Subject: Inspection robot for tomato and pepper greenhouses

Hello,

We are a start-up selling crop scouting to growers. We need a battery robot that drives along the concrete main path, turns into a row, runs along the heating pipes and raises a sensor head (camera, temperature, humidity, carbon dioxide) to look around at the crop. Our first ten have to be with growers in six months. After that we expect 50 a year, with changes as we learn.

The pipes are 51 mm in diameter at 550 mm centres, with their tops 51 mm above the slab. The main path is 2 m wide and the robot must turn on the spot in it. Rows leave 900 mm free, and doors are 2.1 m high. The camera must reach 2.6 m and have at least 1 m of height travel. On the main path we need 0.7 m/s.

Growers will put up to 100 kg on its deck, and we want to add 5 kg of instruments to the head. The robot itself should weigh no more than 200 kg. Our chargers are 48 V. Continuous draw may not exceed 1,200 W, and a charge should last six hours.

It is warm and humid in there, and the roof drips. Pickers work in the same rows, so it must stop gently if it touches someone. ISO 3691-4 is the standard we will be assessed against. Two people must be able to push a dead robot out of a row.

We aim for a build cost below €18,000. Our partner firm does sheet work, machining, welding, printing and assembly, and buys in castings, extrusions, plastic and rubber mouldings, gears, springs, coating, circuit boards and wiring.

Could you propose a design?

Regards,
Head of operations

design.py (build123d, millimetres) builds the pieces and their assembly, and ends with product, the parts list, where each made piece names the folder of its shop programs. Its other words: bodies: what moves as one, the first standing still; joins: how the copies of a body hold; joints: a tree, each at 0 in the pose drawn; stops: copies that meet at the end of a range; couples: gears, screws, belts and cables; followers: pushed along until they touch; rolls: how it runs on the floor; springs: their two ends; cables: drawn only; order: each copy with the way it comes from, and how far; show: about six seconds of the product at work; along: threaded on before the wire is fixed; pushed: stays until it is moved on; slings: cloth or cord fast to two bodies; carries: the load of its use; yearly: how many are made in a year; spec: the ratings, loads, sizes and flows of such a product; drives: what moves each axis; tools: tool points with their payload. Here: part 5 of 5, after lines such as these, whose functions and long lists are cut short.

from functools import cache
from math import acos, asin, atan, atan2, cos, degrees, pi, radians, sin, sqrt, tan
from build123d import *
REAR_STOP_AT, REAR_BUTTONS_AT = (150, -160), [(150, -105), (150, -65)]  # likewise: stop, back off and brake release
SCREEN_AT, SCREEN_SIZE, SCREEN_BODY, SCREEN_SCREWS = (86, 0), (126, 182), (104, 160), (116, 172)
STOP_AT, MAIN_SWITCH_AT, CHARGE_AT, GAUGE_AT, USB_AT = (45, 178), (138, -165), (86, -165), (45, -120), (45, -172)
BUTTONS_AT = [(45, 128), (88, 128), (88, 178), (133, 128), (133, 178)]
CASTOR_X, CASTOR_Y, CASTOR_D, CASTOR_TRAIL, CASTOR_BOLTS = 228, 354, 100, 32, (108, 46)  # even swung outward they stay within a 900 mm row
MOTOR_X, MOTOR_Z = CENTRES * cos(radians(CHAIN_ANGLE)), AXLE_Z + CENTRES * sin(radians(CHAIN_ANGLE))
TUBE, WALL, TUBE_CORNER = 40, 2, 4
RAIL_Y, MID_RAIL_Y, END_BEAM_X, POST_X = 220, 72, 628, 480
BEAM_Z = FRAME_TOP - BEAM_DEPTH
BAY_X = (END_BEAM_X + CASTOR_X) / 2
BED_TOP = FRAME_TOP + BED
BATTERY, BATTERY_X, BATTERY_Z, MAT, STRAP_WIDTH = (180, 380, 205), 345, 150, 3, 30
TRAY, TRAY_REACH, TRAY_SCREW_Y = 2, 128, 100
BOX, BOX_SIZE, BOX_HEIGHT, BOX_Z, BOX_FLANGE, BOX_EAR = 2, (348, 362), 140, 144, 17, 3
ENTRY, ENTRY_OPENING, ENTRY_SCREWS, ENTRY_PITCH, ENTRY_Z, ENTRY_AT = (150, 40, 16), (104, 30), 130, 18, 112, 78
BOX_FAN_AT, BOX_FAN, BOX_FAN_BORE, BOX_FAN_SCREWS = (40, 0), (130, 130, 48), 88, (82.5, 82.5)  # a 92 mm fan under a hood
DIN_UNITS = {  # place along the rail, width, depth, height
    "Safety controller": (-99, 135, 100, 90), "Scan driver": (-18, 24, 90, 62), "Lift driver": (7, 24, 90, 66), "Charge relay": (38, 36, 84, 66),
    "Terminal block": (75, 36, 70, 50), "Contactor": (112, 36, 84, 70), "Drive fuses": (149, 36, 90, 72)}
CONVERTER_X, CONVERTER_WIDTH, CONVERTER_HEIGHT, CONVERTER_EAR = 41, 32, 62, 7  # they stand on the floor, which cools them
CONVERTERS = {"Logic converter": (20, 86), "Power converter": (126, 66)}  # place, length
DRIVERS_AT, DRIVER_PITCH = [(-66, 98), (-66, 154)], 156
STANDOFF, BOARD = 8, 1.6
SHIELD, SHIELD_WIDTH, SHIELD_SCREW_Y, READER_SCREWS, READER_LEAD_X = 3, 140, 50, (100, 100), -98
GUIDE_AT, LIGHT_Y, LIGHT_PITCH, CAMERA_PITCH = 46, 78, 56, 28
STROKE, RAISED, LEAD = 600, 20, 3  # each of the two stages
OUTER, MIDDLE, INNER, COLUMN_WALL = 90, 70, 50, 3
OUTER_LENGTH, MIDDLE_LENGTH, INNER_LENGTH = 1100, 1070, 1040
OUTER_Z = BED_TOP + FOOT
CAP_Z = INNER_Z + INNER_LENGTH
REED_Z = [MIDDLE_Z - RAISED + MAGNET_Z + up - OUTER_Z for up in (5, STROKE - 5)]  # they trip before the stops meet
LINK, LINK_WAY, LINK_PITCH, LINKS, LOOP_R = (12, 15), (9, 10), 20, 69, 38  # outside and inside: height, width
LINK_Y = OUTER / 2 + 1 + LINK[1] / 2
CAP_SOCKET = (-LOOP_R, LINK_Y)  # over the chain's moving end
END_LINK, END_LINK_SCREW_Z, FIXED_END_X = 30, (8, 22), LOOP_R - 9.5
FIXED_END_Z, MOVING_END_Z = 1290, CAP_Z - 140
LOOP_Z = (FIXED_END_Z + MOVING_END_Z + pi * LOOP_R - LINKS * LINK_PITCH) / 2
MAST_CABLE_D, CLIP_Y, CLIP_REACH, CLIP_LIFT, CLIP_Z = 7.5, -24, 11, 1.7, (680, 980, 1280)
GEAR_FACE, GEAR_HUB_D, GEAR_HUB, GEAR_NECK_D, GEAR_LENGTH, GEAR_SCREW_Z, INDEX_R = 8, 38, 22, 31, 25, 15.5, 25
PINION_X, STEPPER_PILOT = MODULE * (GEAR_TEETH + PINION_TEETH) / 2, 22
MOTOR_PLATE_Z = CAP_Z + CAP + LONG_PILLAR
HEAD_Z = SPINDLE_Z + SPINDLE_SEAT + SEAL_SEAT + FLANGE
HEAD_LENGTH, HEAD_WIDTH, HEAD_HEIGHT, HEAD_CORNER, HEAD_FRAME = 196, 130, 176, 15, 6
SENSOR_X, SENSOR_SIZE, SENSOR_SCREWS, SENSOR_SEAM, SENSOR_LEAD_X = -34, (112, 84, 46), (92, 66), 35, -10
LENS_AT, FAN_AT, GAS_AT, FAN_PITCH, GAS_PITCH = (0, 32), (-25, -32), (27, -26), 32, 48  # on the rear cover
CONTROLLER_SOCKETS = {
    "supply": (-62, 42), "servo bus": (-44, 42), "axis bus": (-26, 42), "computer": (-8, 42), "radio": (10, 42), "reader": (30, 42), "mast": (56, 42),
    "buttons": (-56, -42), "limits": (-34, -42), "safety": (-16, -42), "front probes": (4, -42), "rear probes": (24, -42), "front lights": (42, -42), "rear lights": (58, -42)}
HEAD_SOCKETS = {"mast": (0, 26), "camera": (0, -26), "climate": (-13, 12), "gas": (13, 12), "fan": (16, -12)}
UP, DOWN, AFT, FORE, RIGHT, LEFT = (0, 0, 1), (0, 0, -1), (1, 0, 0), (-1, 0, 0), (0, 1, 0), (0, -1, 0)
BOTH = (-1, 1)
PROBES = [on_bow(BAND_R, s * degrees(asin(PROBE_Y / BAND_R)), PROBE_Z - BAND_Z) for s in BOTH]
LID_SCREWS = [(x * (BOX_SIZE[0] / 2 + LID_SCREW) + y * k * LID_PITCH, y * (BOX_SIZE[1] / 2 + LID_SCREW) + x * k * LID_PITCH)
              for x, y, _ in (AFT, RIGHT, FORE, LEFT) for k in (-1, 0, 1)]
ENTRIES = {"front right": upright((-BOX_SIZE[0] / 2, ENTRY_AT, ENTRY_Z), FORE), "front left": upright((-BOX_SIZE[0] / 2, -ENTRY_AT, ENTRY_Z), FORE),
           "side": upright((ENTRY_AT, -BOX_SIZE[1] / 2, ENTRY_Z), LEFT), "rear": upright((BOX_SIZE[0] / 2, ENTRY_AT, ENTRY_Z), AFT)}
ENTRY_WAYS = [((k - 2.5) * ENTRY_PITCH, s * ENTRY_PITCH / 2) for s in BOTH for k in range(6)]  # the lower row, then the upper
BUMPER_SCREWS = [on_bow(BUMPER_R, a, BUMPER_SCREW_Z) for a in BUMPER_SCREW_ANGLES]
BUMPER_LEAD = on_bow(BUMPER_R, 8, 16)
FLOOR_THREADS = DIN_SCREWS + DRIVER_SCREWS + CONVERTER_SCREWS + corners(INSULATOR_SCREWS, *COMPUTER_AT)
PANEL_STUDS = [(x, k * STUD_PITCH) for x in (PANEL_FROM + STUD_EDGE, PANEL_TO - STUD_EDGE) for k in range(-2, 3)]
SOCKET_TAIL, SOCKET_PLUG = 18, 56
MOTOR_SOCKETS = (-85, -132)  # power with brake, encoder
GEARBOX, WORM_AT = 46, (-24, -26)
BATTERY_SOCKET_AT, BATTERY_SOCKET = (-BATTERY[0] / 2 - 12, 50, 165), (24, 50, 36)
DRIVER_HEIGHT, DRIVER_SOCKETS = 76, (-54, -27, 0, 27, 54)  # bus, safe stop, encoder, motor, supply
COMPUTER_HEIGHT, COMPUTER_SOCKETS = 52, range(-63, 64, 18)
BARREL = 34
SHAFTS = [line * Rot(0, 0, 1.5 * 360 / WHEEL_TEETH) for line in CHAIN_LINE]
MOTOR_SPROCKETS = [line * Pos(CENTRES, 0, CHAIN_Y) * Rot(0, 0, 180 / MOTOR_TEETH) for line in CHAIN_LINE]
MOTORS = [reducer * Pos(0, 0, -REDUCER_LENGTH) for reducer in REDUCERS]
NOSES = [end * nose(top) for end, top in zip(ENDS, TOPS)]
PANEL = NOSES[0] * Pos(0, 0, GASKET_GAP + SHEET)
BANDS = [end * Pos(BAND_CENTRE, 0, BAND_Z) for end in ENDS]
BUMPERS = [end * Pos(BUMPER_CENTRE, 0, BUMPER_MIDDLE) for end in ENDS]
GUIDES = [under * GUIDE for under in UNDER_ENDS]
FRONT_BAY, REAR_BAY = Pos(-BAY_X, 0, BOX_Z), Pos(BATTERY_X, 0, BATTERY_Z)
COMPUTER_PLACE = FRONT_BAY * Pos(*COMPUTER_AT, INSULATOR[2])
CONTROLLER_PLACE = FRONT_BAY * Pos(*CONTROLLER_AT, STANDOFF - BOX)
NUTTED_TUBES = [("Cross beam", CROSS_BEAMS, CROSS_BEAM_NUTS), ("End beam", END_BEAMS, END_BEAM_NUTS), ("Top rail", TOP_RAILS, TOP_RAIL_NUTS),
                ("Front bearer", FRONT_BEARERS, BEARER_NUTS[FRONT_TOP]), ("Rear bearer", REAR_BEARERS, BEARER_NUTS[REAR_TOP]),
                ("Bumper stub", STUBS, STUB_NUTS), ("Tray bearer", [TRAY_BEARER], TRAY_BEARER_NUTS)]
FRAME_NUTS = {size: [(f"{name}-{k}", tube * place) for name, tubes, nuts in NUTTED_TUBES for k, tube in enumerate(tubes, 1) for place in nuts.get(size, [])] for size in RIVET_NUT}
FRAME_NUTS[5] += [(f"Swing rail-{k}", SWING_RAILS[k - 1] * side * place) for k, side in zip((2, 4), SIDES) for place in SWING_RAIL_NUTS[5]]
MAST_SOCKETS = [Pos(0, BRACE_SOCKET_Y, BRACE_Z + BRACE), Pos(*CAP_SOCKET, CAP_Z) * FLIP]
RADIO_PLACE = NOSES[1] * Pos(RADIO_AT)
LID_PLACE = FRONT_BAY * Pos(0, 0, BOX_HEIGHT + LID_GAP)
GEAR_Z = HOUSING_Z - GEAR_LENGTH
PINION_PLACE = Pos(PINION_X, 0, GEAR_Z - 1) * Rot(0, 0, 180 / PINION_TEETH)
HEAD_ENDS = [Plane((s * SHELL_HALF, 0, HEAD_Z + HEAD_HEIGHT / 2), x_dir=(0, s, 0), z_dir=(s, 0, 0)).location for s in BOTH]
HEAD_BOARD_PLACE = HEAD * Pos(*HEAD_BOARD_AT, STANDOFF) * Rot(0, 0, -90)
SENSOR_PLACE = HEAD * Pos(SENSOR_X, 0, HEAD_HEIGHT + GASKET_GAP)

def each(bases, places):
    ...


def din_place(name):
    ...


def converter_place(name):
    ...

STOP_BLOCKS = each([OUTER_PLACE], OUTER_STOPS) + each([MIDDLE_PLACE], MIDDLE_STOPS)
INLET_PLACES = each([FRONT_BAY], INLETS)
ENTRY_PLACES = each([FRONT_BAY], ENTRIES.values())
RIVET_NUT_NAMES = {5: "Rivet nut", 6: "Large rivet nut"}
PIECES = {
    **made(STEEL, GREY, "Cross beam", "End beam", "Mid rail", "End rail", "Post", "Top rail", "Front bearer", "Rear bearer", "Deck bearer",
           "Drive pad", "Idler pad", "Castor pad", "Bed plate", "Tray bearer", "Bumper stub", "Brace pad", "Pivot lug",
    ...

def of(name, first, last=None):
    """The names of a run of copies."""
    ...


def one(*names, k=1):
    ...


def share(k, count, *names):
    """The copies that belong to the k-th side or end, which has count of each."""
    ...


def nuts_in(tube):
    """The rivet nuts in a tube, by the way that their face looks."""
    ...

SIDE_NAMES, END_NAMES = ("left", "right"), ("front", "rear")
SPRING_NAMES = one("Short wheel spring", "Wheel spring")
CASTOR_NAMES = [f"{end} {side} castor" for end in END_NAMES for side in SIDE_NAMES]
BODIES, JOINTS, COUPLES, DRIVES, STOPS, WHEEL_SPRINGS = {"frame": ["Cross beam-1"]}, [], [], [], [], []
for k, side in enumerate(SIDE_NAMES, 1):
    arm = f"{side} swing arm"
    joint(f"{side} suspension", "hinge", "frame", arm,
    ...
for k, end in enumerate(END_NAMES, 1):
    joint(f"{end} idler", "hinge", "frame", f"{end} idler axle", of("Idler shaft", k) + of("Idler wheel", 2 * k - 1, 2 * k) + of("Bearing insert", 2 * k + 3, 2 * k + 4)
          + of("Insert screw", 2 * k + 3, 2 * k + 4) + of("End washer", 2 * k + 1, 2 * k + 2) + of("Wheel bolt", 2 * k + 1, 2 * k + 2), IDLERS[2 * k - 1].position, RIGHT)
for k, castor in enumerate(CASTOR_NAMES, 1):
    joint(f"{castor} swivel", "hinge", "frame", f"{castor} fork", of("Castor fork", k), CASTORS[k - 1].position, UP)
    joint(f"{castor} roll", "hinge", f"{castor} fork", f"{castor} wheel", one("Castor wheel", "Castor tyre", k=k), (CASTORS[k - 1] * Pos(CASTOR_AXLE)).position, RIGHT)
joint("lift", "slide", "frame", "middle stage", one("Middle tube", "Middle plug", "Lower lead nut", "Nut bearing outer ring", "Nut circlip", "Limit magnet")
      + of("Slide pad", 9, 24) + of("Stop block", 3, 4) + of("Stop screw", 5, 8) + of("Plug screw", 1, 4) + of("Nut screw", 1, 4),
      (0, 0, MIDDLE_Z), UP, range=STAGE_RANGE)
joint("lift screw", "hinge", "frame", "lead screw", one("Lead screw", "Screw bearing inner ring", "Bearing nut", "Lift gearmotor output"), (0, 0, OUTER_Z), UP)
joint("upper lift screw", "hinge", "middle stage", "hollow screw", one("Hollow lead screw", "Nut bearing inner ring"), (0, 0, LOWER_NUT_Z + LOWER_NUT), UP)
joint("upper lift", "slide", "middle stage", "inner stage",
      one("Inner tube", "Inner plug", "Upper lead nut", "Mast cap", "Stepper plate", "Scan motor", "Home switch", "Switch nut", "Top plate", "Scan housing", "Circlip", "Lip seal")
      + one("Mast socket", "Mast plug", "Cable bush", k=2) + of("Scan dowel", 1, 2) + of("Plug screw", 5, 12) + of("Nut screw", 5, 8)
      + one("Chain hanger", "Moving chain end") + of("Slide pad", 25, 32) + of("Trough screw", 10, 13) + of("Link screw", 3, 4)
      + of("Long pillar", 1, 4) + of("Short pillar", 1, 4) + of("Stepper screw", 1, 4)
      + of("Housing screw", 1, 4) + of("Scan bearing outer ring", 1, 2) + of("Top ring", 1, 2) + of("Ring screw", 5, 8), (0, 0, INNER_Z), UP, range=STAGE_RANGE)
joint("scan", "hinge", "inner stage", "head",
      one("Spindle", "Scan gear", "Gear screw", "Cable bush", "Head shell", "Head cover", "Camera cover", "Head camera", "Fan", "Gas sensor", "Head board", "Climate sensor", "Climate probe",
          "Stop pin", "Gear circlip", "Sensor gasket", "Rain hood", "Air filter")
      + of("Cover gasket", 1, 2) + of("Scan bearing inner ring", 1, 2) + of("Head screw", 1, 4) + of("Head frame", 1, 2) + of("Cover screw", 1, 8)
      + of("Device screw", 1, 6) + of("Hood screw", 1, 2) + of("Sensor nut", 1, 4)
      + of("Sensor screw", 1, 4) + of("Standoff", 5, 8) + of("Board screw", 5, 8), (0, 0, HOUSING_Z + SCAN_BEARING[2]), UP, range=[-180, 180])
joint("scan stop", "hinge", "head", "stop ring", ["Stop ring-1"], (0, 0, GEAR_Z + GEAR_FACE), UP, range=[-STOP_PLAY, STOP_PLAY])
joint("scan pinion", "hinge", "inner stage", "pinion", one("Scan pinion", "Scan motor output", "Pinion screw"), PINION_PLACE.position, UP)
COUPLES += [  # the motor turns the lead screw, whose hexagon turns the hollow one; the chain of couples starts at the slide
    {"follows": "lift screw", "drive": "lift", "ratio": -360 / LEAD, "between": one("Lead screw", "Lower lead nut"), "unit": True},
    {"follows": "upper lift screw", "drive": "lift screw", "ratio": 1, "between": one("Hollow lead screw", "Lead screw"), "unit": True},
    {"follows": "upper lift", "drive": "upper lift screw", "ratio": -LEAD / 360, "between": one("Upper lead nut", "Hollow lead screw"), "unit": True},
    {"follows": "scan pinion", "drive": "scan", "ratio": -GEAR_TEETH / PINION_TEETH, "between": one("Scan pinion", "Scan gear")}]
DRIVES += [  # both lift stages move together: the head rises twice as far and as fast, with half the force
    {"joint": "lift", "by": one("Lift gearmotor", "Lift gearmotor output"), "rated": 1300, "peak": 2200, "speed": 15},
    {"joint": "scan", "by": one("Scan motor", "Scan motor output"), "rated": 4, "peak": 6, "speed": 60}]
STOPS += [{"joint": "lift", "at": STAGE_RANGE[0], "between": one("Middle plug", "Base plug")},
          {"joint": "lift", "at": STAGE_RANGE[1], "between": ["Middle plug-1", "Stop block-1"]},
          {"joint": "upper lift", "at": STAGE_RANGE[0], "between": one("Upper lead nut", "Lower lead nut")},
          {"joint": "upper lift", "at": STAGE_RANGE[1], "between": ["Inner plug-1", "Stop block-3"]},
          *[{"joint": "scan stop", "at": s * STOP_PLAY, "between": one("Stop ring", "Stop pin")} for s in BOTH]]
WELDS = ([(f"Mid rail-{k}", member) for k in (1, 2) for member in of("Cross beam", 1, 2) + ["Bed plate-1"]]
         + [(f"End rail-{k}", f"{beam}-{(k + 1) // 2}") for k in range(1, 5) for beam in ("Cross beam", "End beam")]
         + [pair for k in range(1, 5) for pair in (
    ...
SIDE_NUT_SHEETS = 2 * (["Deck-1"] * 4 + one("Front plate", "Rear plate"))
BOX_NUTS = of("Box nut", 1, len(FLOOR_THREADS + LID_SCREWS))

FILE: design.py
PRESSED = ([(f"Side nut-{k}", sheet) for k, sheet in enumerate(SIDE_NUT_SHEETS, 1)]
           + [pair for k in range(1, 5) for pair in ((f"Ring nut-{k}", "Deck-1"), (f"Sensor nut-{k}", "Head shell-1"), (f"Standoff-{k}", "Control box-1"),
                                                      (f"Standoff-{k + 4}", "Head shell-1"), (f"Idler wheel-{k}", f"Idler shaft-{(k + 1) // 2}"),
                                                      (f"Tube cap-{k}", f"Cross beam-{(k + 1) // 2}"), (f"Pivot bush-{k}", f"Pivot tube-{(k + 1) // 2}"),
                                                      one("Block dowel", "Drive pad", k=k))]
           + [(nut, "Control box-1") for nut in BOX_NUTS] + [(stud, "Control panel-1") for stud in of("Panel stud", 1, len(PANEL_STUDS))]
           + [(pad, f"{tube} tube-1") for k, tube in enumerate(("Outer", "Middle", "Middle", "Inner"), 1) for pad in share(k, 8, "Slide pad")]
           + [pair for k in (1, 2) for pair in ((f"Scan bearing outer ring-{k}", "Scan housing-1"), (f"Scan bearing inner ring-{k}", "Spindle-1"), (f"Scan dowel-{k}", "Scan housing-1"),
                                                (f"Buffer-{2 * k}", f"Stop rod-{k}"))]
           + [one("Lip seal", "Scan housing"), one("Cable bush", "Spindle"), one("Screw bearing outer ring", "Base plug"), one("Screw bearing inner ring", "Lead screw"),
              ("Cable bush-2", "Stepper plate-1"), one("Stop pin", "Scan gear")])
CRIMPED = [(f"{name}-{k}", tube) for size, name in RIVET_NUT_NAMES.items() for k, (tube, _) in enumerate(FRAME_NUTS[size], 1)]
SNAPPED = [(f"{name}-1", "DIN rail-1") for name in DIN_UNITS]
GLUED = ([one(*pair, k=k) for k in (1, 2) for pair in (("Tyre", "Wheel hub"), ("Rail tyre", "Rail wheel"), ("Strap pad", "Battery strap"), ("Cover gasket", "Head frame"))]
         + [pair for k in (1, 2) for pair in ((f"Hatch gasket-{k}", "Deck-1"), (f"Buffer-{2 * k - 1}", f"Spring post-{k}"))]
         + [("Side label-1", "Left side-1"), ("Side label-2", "Right side-1"), one("Limit magnet", "Middle tube"), one("Battery mat", "Battery tray"), one("Panel gasket", "Front plate"),
            one("Lid gasket", "Control box"), one("Sensor gasket", "Head shell")])
JOINS = [[*pair, how] for pairs, how in ((WELDS, "weld"), (PRESSED, "press"), (CRIMPED, "crimp"), (SNAPPED, "snap"), (GLUED, "glue")) for pair in pairs]


# ---------------------------------------------------------------- order of assembly

def put(copies, way=None, travel=40):
    copies = [copies] if isinstance(copies, str) else copies
    return {"put": copies, **({"from": [round(v, 6) for v in way], "travel": travel} if way else {})}


def group(name, *steps):
    return {"group": name, "steps": list(steps)}


def out(place):
    """The way that a place's z points."""
    return tuple(Plane(place).z_dir)


def back(way):
    return tuple(-v for v in way)


FACES = (AFT, RIGHT, FORE, LEFT)
OUTWARD = (LEFT, RIGHT)


def all_round(name, first):
    return [put(of(name, first + k), way, 20) for k, way in enumerate(FACES)]


def foot_pad_steps(first):
    return [put(of("Slide pad", first + 2 * k, first + 2 * k + 1), way, 20) for k, way in enumerate(FACES)]


def lining_steps(k, first_pad):
    """A tube's stop blocks are let down into it on a stick and screwed from outside; then the pads are pressed into its mouth."""
    blocks = [step for n in (2 * k - 1, 2 * k) for step in (put(of("Stop block", n), UP, 480), put(share(n, 2, "Stop screw"), out(STOP_BLOCKS[n - 1]), 20))]
    return blocks + [{"put": of("Slide pad", first_pad + 2 * n, first_pad + 2 * n + 1), "path": [[-3.5 * v for v in way], [0, 0, 70]]} for n, way in enumerate(FACES)]


def into_head(copies, rise):
    """In through the head's open front, and then up or down into place."""
    return {"put": copies, "path": [[0, 0, rise], [-130, 0, 0]]}


def rivet_nut_steps(*tubes):
    """They are set after coating, one face of a tube at a time."""
    return [put(copies, way, 220) for tube in tubes for way, copies in nuts_in(tube).items()]


def frame_steps():
    nutted = [f"{name}-{k}" for name, tubes, _ in NUTTED_TUBES for k in range(1, len(tubes) + 1)]
    return [put("Cross beam-1"), put(of("Mid rail", 1, 2), UP, 60), put("Cross beam-2", AFT), put(of("End rail", 1, 4), UP, 60), put(of("End beam", 1, 2) + ["Tray bearer-1"], UP, 60),
            put(of("Bumper stub", 1, 4), UP, 60), put(of("Idler pad", 1, 8) + of("Castor pad", 1, 4) + of("Pivot lug", 1, 4), DOWN), put("Bed plate-1", UP), put(of("Post", 1, 8), UP),
            *[step for k, way in enumerate(OUTWARD, 1) for step in (
                group(f"{SIDE_NAMES[k - 1]} top rail", put(of("Top rail", k)), put(of("Brace pad", k), back(way))), put(f"@{SIDE_NAMES[k - 1]} top rail", UP, 160))],
            put(of("Front bearer", 1, 2), FORE), put(of("Rear bearer", 1, 2), AFT),
            put(of("Deck bearer", 1, 4) + of("Gutter", 1, 2), UP), *rivet_nut_steps(*nutted), put(["Tube cap-1", "Tube cap-3"], LEFT, 20), put(["Tube cap-2", "Tube cap-4"], RIGHT, 20)]


def bearing(k):
    return one("Pillow block", "Bearing insert", k=k)


def drive_steps():
    """Each drive is built, tensioned and cased on the bench, and its stop rod holds its spring. It goes in from below, and then gets its motor."""
    steps = []
    for k, way in enumerate(OUTWARD, 1):
        side, key_way, to_motor = SIDE_NAMES[k - 1], tuple(Plane(SHAFTS[k - 1]).x_dir), (FORE, AFT)[k - 1]
        steps += [
            group(f"{side} arm", put(of("Swing end", k)), put(of("Pivot tube", k), AFT), put(share(k, 2, "Swing rail"), FORE), put(of("Swing tie", k), FORE),
                  put(share(k, 2, "Swing gusset", "Drive pad") + of("Spring plate", 2 * k), DOWN), put(one("Guard bridge", "Motor pad", k=k) + of("Spring plate", 2 * k - 1), UP),
                  *rivet_nut_steps(f"Swing rail-{2 * k}"), put(share(k, 2, "Block dowel"), DOWN, 25),
                  put(of("Pivot bush", 2 * k - 1), back(way), 25), put(of("Pivot bush", 2 * k), way, 25), put(of("Pivot pin", k), way, 150)),
            group(f"{side} spring post", put(of("Spring post", k)), put(of("Buffer", 2 * k - 1), DOWN), put(of("Stop rod", k), DOWN)),
            group(f"{side} road wheel", put(of("Wheel hub", k)), put(of("Tyre", k), way, 60)),
            group(f"{side} rail wheel", put(of("Rail wheel", k)), put(of("Rail tyre", k), way, 80)),
            group(f"{side} axle", put(of("Drive shaft", k)), put(bearing(2 * k), back(way), 160), put(one("Sprocket key", "Rail wheel key", "Road wheel key", k=k), key_way, 20),
                  put(of("Wheel sprocket", k), back(way), 110), put(of("Sprocket screw", k), tuple(Plane(SHAFTS[k - 1]).y_dir), 20), put(bearing(2 * k - 1), back(way), 60),
                  put(f"@{side} rail wheel", way, 120), put(f"@{side} road wheel", way, 60), put(of("End washer", k), way), put(of("Wheel bolt", k), way),
                  put(share(k, 2, "Insert screw"), DOWN, 15)),
            group(f"{side} drive unit", put(one("Reducer housing", "Reducer output", "Reducer input", k=k)), put(of("Motor bracket", k), way, 150), put(share(k, 4, "Reducer screw"), way),
                  put(of("Motor sprocket", k), way), put(of("Sprocket screw", k + 2), tuple(Plane(MOTOR_SPROCKETS[k - 1]).y_dir), 20)),
            group(f"{side} guard", put(of("Chain guard", k)), put(of("Guard cheek", 2 * k - 1), back(way)), put(of("Guard cheek", 2 * k), way),
                  put(of("Guard ear", 4 * k - 3), back(to_motor)), put(of("Guard ear", 4 * k - 2), way)),
            group(f"{side} hood", put(of("Chain hood", k)), put(of("Hood gusset", k), back(way)), put(of("Hood cheek", k), way), put(of("Guard ear", 4 * k - 1, 4 * k), way)),
            group(f"{side} drive", put(f"@{side} arm"), put(f"@{side} axle", DOWN, 150), put(share(k, 4, "Bearing washer"), DOWN, 70), put(share(k, 4, "Bearing bolt"), DOWN, 90),
                  put(f"@{side} drive unit", UP), {"put": of("Chain", k), "in_place": "opened"}, put(share(k, 2, "Bracket washer"), UP), put(share(k, 2, "Bracket screw"), UP),
                  put(f"@{side} guard", DOWN, 160), put(of("Guard screw", 4 * k - 3, 4 * k - 2), DOWN), put(f"@{side} hood", UP, 130), put(of("Guard screw", 4 * k - 1, 4 * k), UP),
                  put(SPRING_NAMES[k - 1], UP), put(f"@{side} spring post", UP, 230), put(of("Buffer", 2 * k), DOWN), put(of("Stop washer", k), DOWN), put(of("Stop nut", k), DOWN)),
            {"put": [f"@{side} drive"], "path": [[0, 0, -29], [-8, 0, 0], [74 * v for v in way], [0, 0, -340]]},  # between mid rail and castor pad
            put(of("Pivot screw", 2 * k - 1), back(way)), put(of("Pivot screw", 2 * k), way), put(of("Post screw", k), UP, 50),
            {"put": one("Servo stator", "Servo rotor", k=k), "path": [[-32 * v for v in way], [0, 0, 160]]},
            put(share(k, 4, "Motor screw"), back(way), 150), put(of("Coupling screw", k), UP, 30)]
    return steps

def running_gear_steps():
    steps = []
    for k, end in enumerate(END_NAMES, 1):
        parts = [step for n, way in zip((2 * k - 1, 2 * k), OUTWARD) for step in (
            put(bearing(n + 4), way, 130), put(of("Idler wheel", n), way, 100), put(of("End washer", n + 2), way), put(of("Wheel bolt", n + 2), way),
            put(of("Insert screw", n + 4), DOWN, 15))]
        steps += [group(f"{end} axle", put(of("Idler shaft", k)), *parts), put(f"@{end} axle", DOWN, 120)]
    steps += [put(of("Bearing washer", 9, 16), DOWN, 70), put(of("Bearing bolt", 9, 16), DOWN, 90)]
    steps += [put(of("Castor shim", 1, 4), DOWN)] + [put(one("Castor plate", "Castor fork", "Castor wheel", "Castor tyre", k=k), DOWN) for k in range(1, 5)]
    return steps + [{"put": share(2 * k + n + 1, 2, "Castor bolt"), "path": [[0, 0, -20], [30 * s, 0, 0], [0, 90 * BOTH[k % 2], 0]]} for k in range(4) for n, s in enumerate(BOTH)]


def column_steps():
    return [
        group("inner section", put("Inner tube-1"), *foot_pad_steps(25)),
        group("middle section", put("Middle tube-1"), put("Limit magnet-1", FORE, 10), *foot_pad_steps(9), *lining_steps(2, 17)),
        group("outer section", put("Outer tube-1"), put(of("Limit switch", 1, 2), FORE), put(of("Reed screw", 1, 4), FORE), *lining_steps(1, 1)),
        group("trough", put("Chain trough-1"), put("Fixed chain end-1", LEFT), put(of("Link screw", 1, 2), RIGHT)),
        group("column base", put("Base plug-1"), put(one("Screw bearing outer ring", "Screw bearing inner ring"), DOWN, 20)),
        group("column", put(one("Lead screw", "Lower lead nut", "Hollow lead screw", "Upper lead nut", "Nut bearing outer ring", "Nut bearing inner ring", "Nut circlip")),
              put("Inner plug-1", UP, STROKE), put(of("Nut screw", 5, 8), UP, STROKE), put("Middle plug-1", DOWN, 180), put(of("Nut screw", 1, 4), DOWN, 190),
              put("@inner section", UP, STROKE), *all_round("Plug screw", 5), put("@middle section", UP, MIDDLE_LENGTH + 200), *all_round("Plug screw", 1),
              put("@column base", DOWN, 100), put("Bearing nut-1", DOWN, 60), put("@outer section", UP, OUTER_LENGTH + 160), *all_round("Column screw", 1),
              put("Foot plate-1", DOWN, 60), put(of("Foot screw", 1, 4), DOWN),
              put("Mast cap-1", UP), *all_round("Plug screw", 9), put("Chain hanger-1", FORE), put(of("Trough screw", 10, 13), FORE),
              {"put": one("Mast socket", "Mast plug", k=2), "path": [[0, 0, -30], [0, 60, 0]]}, put("Moving chain end-1", FORE), put(of("Link screw", 3, 4), AFT, 20),
              put("@trough", RIGHT), put(of("Cable clip", 1, 3), AFT), put(of("Trough screw", 1, 3), FORE), put(of("Trough screw", 4, 9), AFT)),
        put("@column", UP, 260), put(of("Foot bolt", 1, 4), UP), put(one("Lift gearmotor", "Lift gearmotor output"), DOWN, 150), put(of("Gearbox screw", 1, 4), DOWN, 90),
        put(of("Mast brace", 1, 2), UP, 80), put(of("Brace washer", 1, 4), UP), put(of("Brace screw", 1, 4), UP), put(of("Tie bolt", 1, 2), RIGHT, 115), put(of("Tie nut", 1, 2), LEFT, 20),
        {"put": one("Mast socket", "Mast plug"), "path": [[0, 0, 60], [0, 200, 0]]}, put("Socket nut-1", DOWN)]


def electrics_steps():
    steps = [
        group("reader", put("Shield plate-1"), put("Grommet-1", UP, 10), put("RFID reader-1", DOWN), put(of("Reader screw", 1, 4), UP)),
        put("@reader", DOWN, 100), put(of("Shield screw", 1, 4), DOWN),
        group("electronics", put("Control box-1"), put("Box ear-1", FORE), put("Box ear-2", AFT), put(of("Standoff", 1, 4) + BOX_NUTS[:len(FLOOR_THREADS)], DOWN, 15),
              *[{"put": BOX_NUTS[len(FLOOR_THREADS) + 3 * k:][:3], "path": [[0, 0, -10], [60 * v for v in way]]} for k, way in enumerate(FACES)],
              *[step for k, place in enumerate(INLET_PLACES, 1) for step in (put(of("Air inlet", k), out(place)), put(share(k, 4, "Vent screw"), back(out(place)), 20))],
              *[step for k, place in enumerate(ENTRY_PLACES, 1) for step in (put(of("Cable entry", k), out(place)), put(share(k, 2, "Entry screw"), back(out(place)), 20))],
              put("DIN rail-1", UP, 150), put(of("Rail screw", 1, 2), UP, 150), put(one(*DIN_UNITS), UP, 150),
              put(of("Servo driver", 1, 2) + one(*CONVERTERS), UP, 150), put(of("Driver screw", 1, 8), UP, 150), put("Insulating plate-1", UP, 150), put(of("Insulator washer", 1, 4), UP, 150),
              put(of("Insulator screw", 1, 4), UP, 150), put("Computer-1", UP, 150), put(of("Computer screw", 1, 4), UP, 150),
              put("Controller board-1", UP, 150), put(of("Board screw", 1, 4), UP, 150), put("Lid gasket-1", UP)),
        {"put": ["@electronics"], "path": [[0, 0, 76], [-560, 0, 0]]}, put(of("Tray screw", 1, 4), UP, 20),
        group("lid", put("Box lid-1"), put("Box fan-1", UP), put(of("Vent screw", 9, 12), DOWN)),
        {"put": ["@lid"], "path": [[0, 0, 5], [-500, 0, 0]]}, put(of("Lid screw", 1, len(LID_SCREWS)), UP, 20),  # the lid comes off this way with the deck on
        put("Battery tray-1", UP, 250), put("Battery mat-1", UP, 250)]
    for k, end in enumerate(END_NAMES, 1):
        up = out(GUIDES[k - 1])
        bumper_screws = [put(of("Bumper screw", 4 * k - 3 + n), back(out(BUMPERS[k - 1] * place)), 20) for n, place in enumerate(BUMPER_SCREWS)]
        steps += [
            group(f"{end} guidance", put(of("Guide plate", k)), put(of("Guidance camera", k) + of("Fill light", 2 * k - 1, 2 * k), back(up)), put(of("Camera screw", 6 * k - 5, 6 * k), up)),
            put(f"@{end} guidance", DOWN, 80),
            group(f"{end} bumper", put(of("Bumper carrier", k)), put(of("Bumper bracket", k), (AFT, FORE)[k - 1]), put(one("Bumper", "Bumper rail", k=k), (FORE, AFT)[k - 1]), *bumper_screws),
            put(f"@{end} bumper", DOWN, 80)]
    return steps + [put(of("Guide screw", 1, 4) + of("Arm screw", 1, 8), DOWN)]


def mast_top_steps():
    return [
        group("deck", put("Deck-1"), put(of("Ring nut", 1, 4), DOWN, 10), put(of("Side nut", 1, 4), RIGHT, 10), put(of("Side nut", 7, 10), LEFT, 10)),
        put("@deck", UP, 1200), put(of("Hatch gasket", 1, 2), UP), put("Battery-1", UP, 260),  # the battery is changed through the rear hatch
        *[step for k in (1, 2) for step in (group(f"strap {k}", put(of("Battery strap", k)), put(of("Strap pad", k), DOWN, 160)), put(f"@strap {k}", UP, 200))],
        put(of("Tray screw", 5, 8), UP), put(of("Hatch", 1, 2), UP), put(of("Deck screw", 1, 8), UP), put(of("Long pillar", 1, 4), UP),
        group("scan drive", put("Stepper plate-1"), put("Cable bush-2", UP, 15), put(one("Scan motor", "Scan motor output"), DOWN), put(of("Stepper screw", 1, 4), UP), put("Scan pinion-1", UP),
              put("Pinion screw-1", tuple(Plane(PINION_PLACE).x_dir), 15), put("Home switch-1", DOWN), put("Switch nut-1", DOWN)),
        put("@scan drive", UP, 100), put(of("Short pillar", 1, 4), UP), put("Bellows-1", UP, 1250),
        group("gear", put("Scan gear-1"), put("Stop pin-1", UP), put("Stop ring-1", UP), put("Gear circlip-1", UP, 20)),
        group("scan bearing", put("Scan housing-1"), put(of("Scan dowel", 1, 2), DOWN),
              *[put(one("Scan bearing outer ring", "Scan bearing inner ring", k=k), UP) for k in (1, 2)], put("Circlip-1", UP, 15), put("Lip seal-1", UP),
              put("Spindle-1", UP, 70), put("Top plate-1", DOWN), put("@gear", DOWN), put("Gear screw-1", RIGHT, 15)),
        put("@scan bearing", UP), put(of("Housing screw", 1, 4), UP, 50),
        put("Foot ring-1", UP, 1300), put("Top ring-1", FORE, 130), put("Top ring-2", AFT, 130),
        put(of("Ring screw", 1, 4), UP, 15), put(of("Ring screw", 5, 8), DOWN, 15),
        group("head box", put("Head shell-1"), put("Head frame-1", FORE), put("Head frame-2", AFT), into_head(of("Sensor nut", 1, 4), -30),
              put(of("Standoff", 5, 8), DOWN, 15), put("Cover gasket-1", FORE), put("Cover gasket-2", AFT)),
        put("@head box", UP), put(of("Head screw", 1, 4), UP, 180), into_head(["Cable bush-1"], 30), into_head(["Head board-1"], 30), put(of("Board screw", 5, 8), UP, 180),
        put("Sensor gasket-1", UP), put(one("Climate sensor", "Climate probe"), UP), put(of("Sensor screw", 1, 4), UP, 60),
        group("rain hood", put("Rain hood-1"), put("Air filter-1", FORE)),
        group("head instruments", put("Camera cover-1"), put(one("Head camera", "Fan", "Gas sensor"), FORE), put(of("Device screw", 1, 6), AFT),
              put("@rain hood", AFT), put(of("Hood screw", 1, 2), FORE)),
        put("@head instruments", AFT, 90), put("Head cover-1", FORE), put(of("Cover screw", 1, 4), FORE), put(of("Cover screw", 5, 8), AFT)]


def cover_steps():
    steps = []
    for k, end in enumerate(("Front", "Rear"), 1):
        probes = [step for n, place in zip((2 * k - 1, 2 * k), PROBES) for step in (
            put(of("Ultrasonic probe", n), out(BANDS[k - 1] * place)), put(of("Probe nut", n), back(out(BANDS[k - 1] * place))))]
        steps += [group(f"{end.lower()} nose", put(f"{end} plate-1"), put(f"{end} band-1", DOWN), put(of("Side nut", 4 + k), RIGHT, 10), put(of("Side nut", 10 + k), LEFT, 10), *probes)]
    front, rear = out(NOSES[0]), out(NOSES[1])
    steps[-1]["steps"] += [put(["Wireless module-1", *of("Push button", 6, 7)], rear), put(one("Emergency stop", "Emergency stop button", k=2), rear), put(of("Panel nut", 11, 14), back(rear))]
    steps[0]["steps"] += [put("Panel gasket-1", front), put("@panel", front, 60), put(of("Stud nut", 1, len(PANEL_STUDS)), back(front), 15)]
    return [
        group("panel", put("Control panel-1"), put(of("Panel stud", 1, len(PANEL_STUDS)), front, 15),
              put(one("Touch screen", "Charging socket", "Battery gauge", "USB socket") + of("Push button", 1, 5), front, 50),
              put(one("Emergency stop", "Emergency stop button"), front), put(one("Main switch", "Main switch lever", "Main switch knob"), front),
              put(of("Panel nut", 1, 10) + of("Screen screw", 1, 4), back(front), 50)),
        *steps, put("@front nose", front, 200), put("@rear nose", UP, 200), put(of("Nose screw", 1, 4), front), put(of("Nose screw", 5, 8), rear),
        put("Left side-1", LEFT), put("Right side-1", RIGHT), put(of("Side screw", 1, 6), LEFT), put(of("Side screw", 7, 12), RIGHT), put("Side label-1", LEFT), put("Side label-2", RIGHT)]


# ---------------------------------------------------------------- harness

def socket(place, x=0, y=0, z=0, way=1):
    """Where a lead leaves a unit, and which way."""
    return (place * Pos(x, y, z)).position, Plane(place).z_dir * way


def terminal(name, row, along=0):
    """A terminal of a rail unit; row -1 faces the front, row 1 the mast."""
    _, _, depth, height = DIN_UNITS[name]
    return socket(din_place(name), row * (depth / 2 - 7), along, height - 10)


def supply(name, end, across=0):
    """A converter's terminals: end 1 is its input, end -1 its output."""
    return socket(converter_place(name), across, end * (CONVERTERS[name][1] / 2 - 8), CONVERTER_HEIGHT + 6)


def controller(name):
    return socket(CONTROLLER_PLACE, *CONTROLLER_SOCKETS[name], BOARD)


def head_board(name):
    return socket(HEAD_BOARD_PLACE, *HEAD_SOCKETS[name], BOARD)


def computer(k):
    return socket(COMPUTER_PLACE, COMPUTER_SOCKETS[k], 44, COMPUTER_HEIGHT + 6)


def driver(k, n, along=0):
    return socket(FRONT_BAY * Pos(DRIVERS_AT[k]), DRIVER_SOCKETS[n] + along, -6, DRIVER_HEIGHT + 6)


def waypoints(d, path, body):
    """Points and directions along straight runs, whose corners are eased to four diameters' radius."""
    path = [Vector(p) for p in path]
    ways = [(b - a).normalized() for a, b in zip(path, path[1:])]
    room = [(b - a).length * (0.9 if k in (0, len(path) - 2) else 0.48) for k, (a, b) in enumerate(zip(path, path[1:]))]
    points = [(path[0], ways[0])]
    for k, corner in enumerate(path[1:-1]):
        ease = min(max(4 * d * tan(radians(ways[k].get_angle(ways[k + 1]) / 2)), d), room[k], room[k + 1])
        points += [(corner - ways[k] * ease, ways[k]), (corner + ways[k + 1] * ease, ways[k + 1])]
    return [[body, [round(v, 2) for v in p], [round(v, 3) for v in w]] for p, w in points + [(path[-1], ways[-1])]]


def cable(d, colour, path, body="frame", arm=None):
    """The last bend of a motor's lead moves with its swing arm."""
    points = waypoints(d, path, body)
    return {"d": d, "finish": f"{colour} rubber", "through": points[:-3] + [[arm or body, *point[1:]] for point in points[-3:]]}


def into(end, length):
    """The straight stretch in front of a socket."""
    return end[0] + end[1] * length, end[0]


def lead(d, colour, start, end, *via, z=None, body="frame"):
    """From socket to socket. With z, upright ends rise to that height, and so do the (x, y) points on the way."""
    def clear_of(point, way):
        return Vector(point.X, point.Y, z) if z and way.Z > 0.99 else point + way * 4.5 * d
    return cable(d, colour, [start[0], clear_of(*start), *[(*p, z)[:3] for p in via], clear_of(*end), end[0]], body)


def through(d, colour, start, entry, k, reach, *path, arm=None):
    """From a terminal in the control box, out by way k of a cable entry and straight on for reach, then along the path."""
    place = FRONT_BAY * ENTRIES[entry] * Pos(ENTRY_WAYS[k])
    inside, outside = ((place * Pos(0, 0, z)).position for z in (-BOX - 4 * d, ENTRY[2] + reach))
    return cable(d, colour, [start[0], (start[0].X, start[0].Y, inside.Z), inside, outside, *path], arm=arm)


def under_panel(down, across, depth=28):
    return (PANEL * Pos(down, across, -depth)).position


def to_panel(at, lane, depth=28, side=9.5):
    """Up the slope between the devices, and sideways into one of them."""
    return under_panel(190, lane, depth), under_panel(at[0], lane, depth), under_panel(at[0], at[1] + (side if lane > at[1] else -side), depth)


LANE_Y, LOOP_TOP = RAIL_Y + TUBE / 2 + 8, HEAD_Z + 92
TO_LANE = LANE_Y - BOX_SIZE[1] / 2 - ENTRY[2]


def to_rear(z):
    return (-CASTOR_X, -LANE_Y, z), (POST_X + 50, -LANE_Y, z)


def helix_point(body, radius, angle, z, climb):
    return [body, [radius * cos(angle), radius * sin(angle), z], list(Vector(-radius * sin(angle), radius * cos(angle), climb).normalized())]


def hanging_loop():
    """It rises half as fast as the head, and so keeps pace with the middle stage."""
    return [["middle stage", [LOOP_R * cos(a), LINK_Y, LOOP_Z - LOOP_R * sin(a)], [-sin(a), 0, -cos(a)]] for a in (k * pi / 4 for k in range(5))]


def energy_chain():
    return {"d": LINK[0], "finish": "black plastic",
            "through": [["frame", [LOOP_R, LINK_Y, FIXED_END_Z], list(DOWN)], *hanging_loop(), ["inner stage", [*CAP_SOCKET, MOVING_END_Z], list(UP)]]}


def mast_cable(d=MAST_CABLE_D):
    """From the lower plug up the outer tube in its clips, over into the energy chain, and through that to the upper plug."""
    (start, _), (end, _) = (socket(place, z=SOCKET_PLUG) for place in MAST_SOCKETS)
    x, top = OUTER / 2 + d / 2 + CLIP_LIFT, FIXED_END_Z + END_LINK + 45
    rise = [start, start + (0, 0, 40), (x + 8, LINK_Y, 530), (x, CLIP_Y, CLIP_Z[0] - 50), (x, CLIP_Y, CLIP_Z[-1] + 14), (x + 7, CLIP_Y, top), (LOOP_R, LINK_Y, top), (LOOP_R, LINK_Y, FIXED_END_Z)]
    return {"d": d, "finish": "black rubber", "through": waypoints(d, rise, "frame") + hanging_loop() + waypoints(d, [(*CAP_SOCKET, MOVING_END_Z), end], "inner stage")}


def head_lead(d, colour, x, drop, *path, loop=28):
    """From the socket in the cap up through the spindle; a loose turn takes the scan's twist."""
    start = socket(MAST_SOCKETS[1], x, 0, -SOCKET_TAIL)[0]
    points = waypoints(d, [start, start + (0, 0, 26), (x - 4, 48, CAP_Z + 56), (x, 0, CAP_Z + 72), (x, 0, MOTOR_PLATE_Z)], "inner stage") + [["head", [x, 0, HEAD_Z + 12], list(UP)]]
    points += [helix_point("head", loop, pi * (k / 4 - 0.75), LOOP_TOP - drop - 4 * (5 - k), 5) for k in range(-2, 6)]
    return {"d": d, "finish": f"{colour} rubber", "through": points + waypoints(d, [(-8, loop, LOOP_TOP - drop + 1), *path], "head")}


def mast_foot(x, y, lane):
    """Under the left motor at its lowest, and up into the socket in the brace."""
    tail, z = socket(MAST_SOCKETS[0], x, y, -SOCKET_TAIL)[0], BOX_Z + ENTRY_Z - ENTRY_PITCH / 2
    return (-185, lane, UNDER_MOTOR_Z), (-98, lane, UNDER_MOTOR_Z), (-66, lane, z), (tail.X, tail.Y, z), tail


def left_motor_lead(d, colour, start, k, reach, n, turn_y):
    """A U in front of the left motor, whose long upper leg lets the motor rise and fall with its swing arm."""
    end, z = motor(0, n)[0], BOX_Z + ENTRY_Z + ENTRY_PITCH / 2
    x = -BAY_X + BOX_SIZE[0] / 2 + ENTRY[2] + reach
    return through(d, colour, start, "rear", k, reach, (x, turn_y, z), (x, turn_y, end.Z), (x, end.Y, end.Z), end, arm="left swing arm")


def mast_top(x, y):
    return socket(MAST_SOCKETS[1], x, y, -SOCKET_TAIL, -1)


def probe(k):
    return socket(each(BANDS, PROBES)[k], 0, 0, -26, -1)


def guide(k, y):
    return socket(GUIDES[k], 0, y, 8 - TRAY / 2)


def motor(k, n):
    return (MOTORS[k] * Pos(9, -35, MOTOR_SOCKETS[n])).position, Vector((FORE, AFT)[k])


def bumper(k):
    return socket(BUMPERS[k] * BUMPER_LEAD, 0, 0, -6, -1)


def from_battery(up):
    """From the plug, round the rear post and forward along the right side."""
    start = (REAR_BAY * Pos(BATTERY_SOCKET_AT) * Pos(0, BATTERY_SOCKET[1] / 2, MAT + up)).position
    return [start, *[(x, y, start.Z) for x, y in ((start.X, 100), (194, 165), (194, LANE_Y), (-560, LANE_Y))]]


def limit(k):
    return Vector(-OUTER / 2 - 2, 16, OUTER_Z + REED_Z[k] - 7), Vector(DOWN)


def in_head(at, depth):
    return socket(HEAD_ENDS[1], *at, -depth, -1)


def safety(row, k, tier=0):
    point, way = terminal("Safety controller", row, 12 * k - 54)
    return point + (-16 * row * tier, 0, 16 * tier), way


def under_rear(at):
    return into(socket(NOSES[1], *at, -BARREL, -1), 22)


UNDER_MOTOR_Z = OUTER_Z + 5.5
MOTOR_LEAD_Z = MOTOR_Z + 35
LIFT_LEAD_Z = BED_TOP + WORM_AT[1]
READER_LEAD_Z = BEAM_Z - SHIELD - 18

# Supply rails. The 6 mm red and black leads are single cores of 10 mm2; every other lead holds its return.
#   48 V, 25 A, 38 A peak: battery with its own 40 A fuse and shrouded plug, main switch, terminal block.
#     Through the contactor to the drive fuses: each servo driver 20 A on 2.5 mm2 (15 A at the peak torque), lift driver 6 A, scan driver 3 A.
#     Through branch fuses to the converters (4 A, 2 A) and the gauge (1 A).
#     The charging socket is dead until its pilot closes the charge relay (15 A fuse), which also locks the drives through the safety controller.
#   24 V, 2.5 A from the power converter: safety controller, and from it the probes, the contactor's coil and the release of the brakes. No motor hangs on it.
#   12 V, 8 A from the logic converter: box fan; computer, which feeds the screen and the guidance cameras; and controller board (3 A fuse),
#     which feeds lights, reader, router and head board (1.5 A fuse).
# Loads and inputs
#   Servo motors with their brakes, and their encoders: one power and one encoder lead from each servo driver.
#   Lift motor and Hall encoder: lift driver. Two push buttons, reader, the router's commands: controller board.
#   Scan motor and home switch: scan driver. Head camera's pictures: by Ethernet to the computer, and on to the router.
#     The camera's supply, the sensors and the fan: head board. All run in the mast cable, a hybrid cable for energy chains (least bend 5 d), and part in the back of its two sockets.
#   Both emergency stops, both bumpers, both limit switches and the two switching outputs of each probe: safety controller, on about 80 of its 96 terminals.
#     It has the drivers brake at 1.2 m/s2, then drops the contactor for all four drives and lets the brakes close, and tells the controller.
#     Its lead to each servo driver carries quick stop, safe torque off, the encoder's pulses and the brake's release.
#     At each limit switch it takes that direction's enable from the lift driver, and tells the controller.
#     These three signals are 24 V outputs, and go to the controller board's 24 V inputs.
#     It holds the robot to 0.10 m/s unless the probes see 1.2 m clear: laden, on wet pipes, it then stops in 21 of the bumper's 28 mm.
#     With the mast off its lower limit switch it allows 0.3 m/s. From the full 0.79 m/s the robot stops in 0.35 m, and in 0.7 m laden on wet pipes.
#     The probes' RS-485 pairs run on over link terminals to the controller board, for distances only.
#     Push buttons: reset; and at each end back off, at a creep and only away from a pressed bumper, and brake release, for pushing. The last two act while held.
CABLES = [
    cable(6, "red", [*from_battery(9), (-706, LANE_Y, under_panel(218, 0).Z), under_panel(218, MAIN_SWITCH_AT[1] - 4), under_panel(MAIN_SWITCH_AT[0] + 9, MAIN_SWITCH_AT[1] - 4)]),
    through(6, "red", terminal("Terminal block", -1, 4), "front right", 8, 76, under_panel(205, MAIN_SWITCH_AT[1] + 4), under_panel(MAIN_SWITCH_AT[0] + 9, MAIN_SWITCH_AT[1] + 4)),
    through(6, "black", terminal("Terminal block", -1, 12), "front right", 6, 62, (-680, LANE_Y, 265), *reversed(from_battery(-9))),
    lead(6, "red", terminal("Terminal block", 1, -4), terminal("Contactor", 1, 12), z=246),
    lead(6, "red", terminal("Contactor", -1, -10), terminal("Drive fuses", 1, -10), z=244),
    lead(6, "black", terminal("Terminal block", 1, 4), terminal("Drive fuses", 1, 0), z=256),
    *[lead(8, "orange", terminal("Drive fuses", -1, 11 * k), driver(k, 4), z=272) for k in (0, 1)],
    lead(6, "orange", terminal("Drive fuses", -1, -11), terminal("Lift driver", 1, 4), z=256),
    lead(5, "orange", terminal("Drive fuses", 1, 10), terminal("Scan driver", 1, 0), z=276),
    through(8, "orange", terminal("Charge relay", -1, 8), "front right", 11, 62, *to_panel(CHARGE_AT, -122)),
    lead(8, "orange", terminal("Charge relay", 1, -10), terminal("Terminal block", 1, 12), z=236),
    lead(3, "yellow", terminal("Charge relay", -1, -8), safety(1, 9), z=248),
    through(3, "black", terminal("Terminal block", -1, -4), "front right", 5, 70, *to_panel(GAUGE_AT, -94)),
    lead(4, "orange", terminal("Terminal block", 1, -12), supply("Power converter", 1), z=240),
    lead(5, "orange", terminal("Terminal block", -1, -12), supply("Logic converter", 1, -8), z=232),
    left_motor_lead(8, "orange", driver(0, 3), 10, 42, 0, -75),
    left_motor_lead(6, "green", driver(0, 2), 8, 25, 1, -20),
    through(8, "orange", driver(1, 3), "side", 6, TO_LANE + 10, (-CASTOR_X, -LANE_Y - 10, MOTOR_LEAD_Z), (178, -LANE_Y - 10, MOTOR_LEAD_Z), *into(motor(1, 0), 46), arm="right swing arm"),
    through(6, "green", driver(1, 2), "side", 7, TO_LANE, (-CASTOR_X, -LANE_Y, MOTOR_LEAD_Z), (166, -LANE_Y, MOTOR_LEAD_Z), *into(motor(1, 1), 34), arm="right swing arm"),
    lead(4, "blue", supply("Power converter", -1), safety(1, 8), z=246),
    lead(4, "blue", safety(1, 7), terminal("Contactor", 1, -12), z=252),
    *[lead(4, "yellow", safety(1, 5 + k), driver(k, 1), z=256) for k in (0, 1)],
    through(4, "yellow", safety(-1, 0), "front left", 11, 62, *to_panel(STOP_AT, 153, 22)),
    through(4, "yellow", safety(1, 3), "side", 10, TO_LANE, *to_rear(260), (610, -LANE_Y, 268), *under_rear(REAR_STOP_AT)),
    through(4, "yellow", safety(1, 4), "side", 11, TO_LANE, *to_rear(254), (590, -LANE_Y, 262), *under_rear(REAR_BUTTONS_AT[0])),
    cable(3, "yellow", [(NOSES[1] * Pos(x, y + s * 9.5, -28)).position for (x, y), s in zip(REAR_BUTTONS_AT, (1, -1))]),
    through(4, "yellow", safety(-1, 1), "front left", 4, 60, *into(bumper(0), 45)),
    through(4, "yellow", safety(1, 0), "side", 5, TO_LANE, *to_rear(266), (630, -LANE_Y, 232), (630, 100, 232), *into(bumper(1), 45)),
    *[through(3, "yellow", safety(-1, 2 + k), "front left", 10 - k, 62, *to_panel(at, 151 + 2 * k, 31 - 3 * k)) for k, at in enumerate(BUTTONS_AT[:3])],
    *[through(3, "grey", controller("buttons"), "front left", 7 - k, 62, *to_panel(at, 150 + 6 * k, 19)) for k, at in enumerate(BUTTONS_AT[3:])],
    lead(3, "grey", safety(-1, 5), controller("safety"), z=242),
    through(4, "grey", safety(-1, 6), "front right", 0, 32, *into(probe(0), 46)),
    through(4, "grey", safety(-1, 7), "front left", 5, 32, *into(probe(1), 46)),
    through(4, "grey", safety(1, 1), "side", 4, TO_LANE, *to_rear(272), *into(probe(2), 50)),
    through(4, "grey", safety(1, 2), "side", 3, TO_LANE, *to_rear(278), (645, -LANE_Y, 245), *into(probe(3), 52)),
    *[lead(4, "grey", safety(-1, 8 + k), controller(f"{end} probes"), z=244) for k, end in enumerate(END_NAMES)],
    through(6, "black", terminal("Lift driver", -1, 6), "rear", 1, 36, (-150, 44, LIFT_LEAD_Z), (98, 44, LIFT_LEAD_Z), (98, WORM_AT[0] + 25, LIFT_LEAD_Z)),
    lead(4, "blue", supply("Logic converter", -1, -8), controller("supply"), z=232),
    lead(4, "blue", supply("Logic converter", -1), computer(4), z=240),
    lead(4, "blue", supply("Logic converter", -1, 8), socket(LID_PLACE, *BOX_FAN_AT, BOX + 2, -1), (-520, -45), (-520, 0), z=272),  # slack, to lift the lid
    lead(4, "grey", controller("servo bus"), driver(0, 0, -5), z=250),
    lead(4, "grey", driver(0, 0, 5), driver(1, 0), z=250),
    lead(4, "grey", controller("axis bus"), terminal("Lift driver", -1, -6), z=228),
    lead(4, "grey", terminal("Lift driver", 1, -6), terminal("Scan driver", -1, -6), z=228),
    lead(4, "grey", controller("computer"), computer(3), z=236),
    *[through(d, colour, start, "side", k, TO_LANE, *to_rear(z), (584, -LANE_Y, 288), *into(socket(RADIO_PLACE, 0, y, -BARREL, -1), 36))
      for d, colour, start, k, z, y in ((4, "grey", controller("radio"), 8, 308, 4), (5, "blue", computer(6), 9, 302, -4))],
    through(4, "grey", controller("reader"), "rear", 0, 36, (-150, 0, 200), (READER_LEAD_X, 0, 200), (READER_LEAD_X, 0, READER_LEAD_Z), (-60, 0, READER_LEAD_Z)),
    through(3, "yellow", safety(1, 8, 1), "rear", 6, 14, (-195, 16, UNDER_MOTOR_Z), *into(limit(0), limit(0)[0].Z - UNDER_MOTOR_Z)),
    through(3, "yellow", safety(1, 9, 1), "rear", 7, 14, (-195, 26, UNDER_MOTOR_Z), (-OUTER / 2 - 2, 26, UNDER_MOTOR_Z), (-OUTER / 2 - 2, 26, limit(1)[0].Z - 50), *into(limit(1), 20)),
    lead(3, "yellow", safety(-1, 8, 1), terminal("Lift driver", -1), z=258),
    lead(3, "grey", safety(-1, 7, 1), controller("limits"), z=254),
    *[through(3, "white", controller("front lights"), entry, k, 20, *into(guide(0, y), 50)) for entry, k, y in (("front right", 2, -LIGHT_Y), ("front left", 3, LIGHT_Y))],
    *[through(3, "white", controller("rear lights"), "side", k, TO_LANE, *to_rear(z), (674, -LANE_Y, 244), *into(guide(1, y), 50)) for k, z, y in ((2, 284, -LIGHT_Y), (1, 289, LIGHT_Y))],
    through(4, "black", computer(0), "front left", 0, 20, *into(guide(0, 0), 50)),
    through(4, "black", computer(5), "side", 0, TO_LANE, *to_rear(295), (670, -LANE_Y, 252), *into(guide(1, 0), 60)),
    through(5, "black", computer(1), "front left", 1, 62, *to_panel((SCREEN_AT[0] - 30, 40), 98, 37.5, 8)),
    through(4, "black", computer(2), "front right", 4, 62, *to_panel(USB_AT, -144, 20)),
    through(5, "black", terminal("Scan driver", -1, 6), "rear", 2, 18, *mast_foot(1, -3.5, 66)),
    through(5, "blue", computer(7), "rear", 3, 18, *mast_foot(-3.5, 1, 76)),
    through(4, "grey", controller("mast"), "rear", 4, 18, *mast_foot(2, 3.5, 86)),
    mast_cable(),
    energy_chain(),
    head_lead(5, "blue", 3, 0, (-45, 30, LOOP_TOP + 4), *into(in_head((LENS_AT[0] + 3, LENS_AT[1]), 68), 73)),
    head_lead(4, "grey", -3, 8, (-42, 22, LOOP_TOP - 8), *into(head_board("mast"), 40)),
    lead(3, "black", (Vector(-INDEX_R, 0, GEAR_Z - 31.2), Vector(DOWN)), mast_top(-2, -4.5), (-INDEX_R + 4, 48, CAP_Z + 66), body="inner stage"),
    cable(4, "black", [*reversed(into(mast_top(2, -4.5), 36)), (PINION_X + 4, LINK_Y + 6, CAP_Z + 54),
                       (PINION_X + 4, LINK_Y + 4, MOTOR_PLATE_Z - 73), (PINION_X + 4, 26, MOTOR_PLATE_Z - 73)], "inner stage"),
    lead(3, "black", head_board("camera"), in_head((LENS_AT[0] - 3, LENS_AT[1]), 68), z=HEAD_Z + HEAD_HEIGHT / 2 + LENS_AT[1], body="head"),
    lead(3, "black", head_board("climate"), socket(SENSOR_PLACE, SENSOR_LEAD_X, 0, 0, -1), z=HEAD_Z + 130, body="head"),
    lead(3, "black", head_board("gas"), in_head(GAS_AT, 22), (16, -18), z=HEAD_Z + 36, body="head"),
    lead(2, "black", head_board("fan"), in_head((FAN_AT[0] + 16, FAN_AT[1] - 10), 10), (16, -24), z=HEAD_Z + 28, body="head"),
]

product = {
    "name": "Greenhouse inspection robot",
    "yearly": 50,
    "pieces": PIECES,
    "bodies": BODIES,
    "joins": JOINS,
    "joints": JOINTS,
    "couples": COUPLES,
    "stops": STOPS,
    "springs": WHEEL_SPRINGS,
    "followers": [{"joint": "scan stop", "between": ["Stop ring-1", *of("Short pillar", 1, 2)], "pushed": True}],
    "drives": DRIVES,
    "tools": [{"on": "Head camera-1", "at": list((HEAD_ENDS[1] * Pos(*LENS_AT, 6)).position), "payload_kg": 5}],
    "rolls": {"along": [1, 0, 0], "wheels": [[f"{side} drive", f"Tyre-{k}"] for k, side in enumerate(SIDE_NAMES, 1)]
              + [[f"{castor} roll", f"Castor tyre-{k}"] for k, castor in enumerate(CASTOR_NAMES, 1)]},
    "slings": [["Bellows-1", "frame", "inner stage"]],
    "cables": CABLES,
    "carries": [{"on": ["Deck-1"], "newtons": 1000}],
    "order": frame_steps() + drive_steps() + running_gear_steps() + column_steps() + electrics_steps() + mast_top_steps() + cover_steps(),
    "show": [{"move": {"roll": -600}, "seconds": 1.5}, {"move": {"lift": 550}, "seconds": 1.5}, {"move": {"scan": 180}, "seconds": 0.8}, {"move": {"scan": -180}, "seconds": 1.2},
             {"move": {"scan": 0, "lift": 0}, "seconds": 1.2}, {"move": {"roll": 0}, "seconds": 1}],
    "spec": {"grams": 150000, "size": [1612, 807, 1868], "volts": 48, "watts": 1200, "use": "vehicle, indoor, wet"},
}
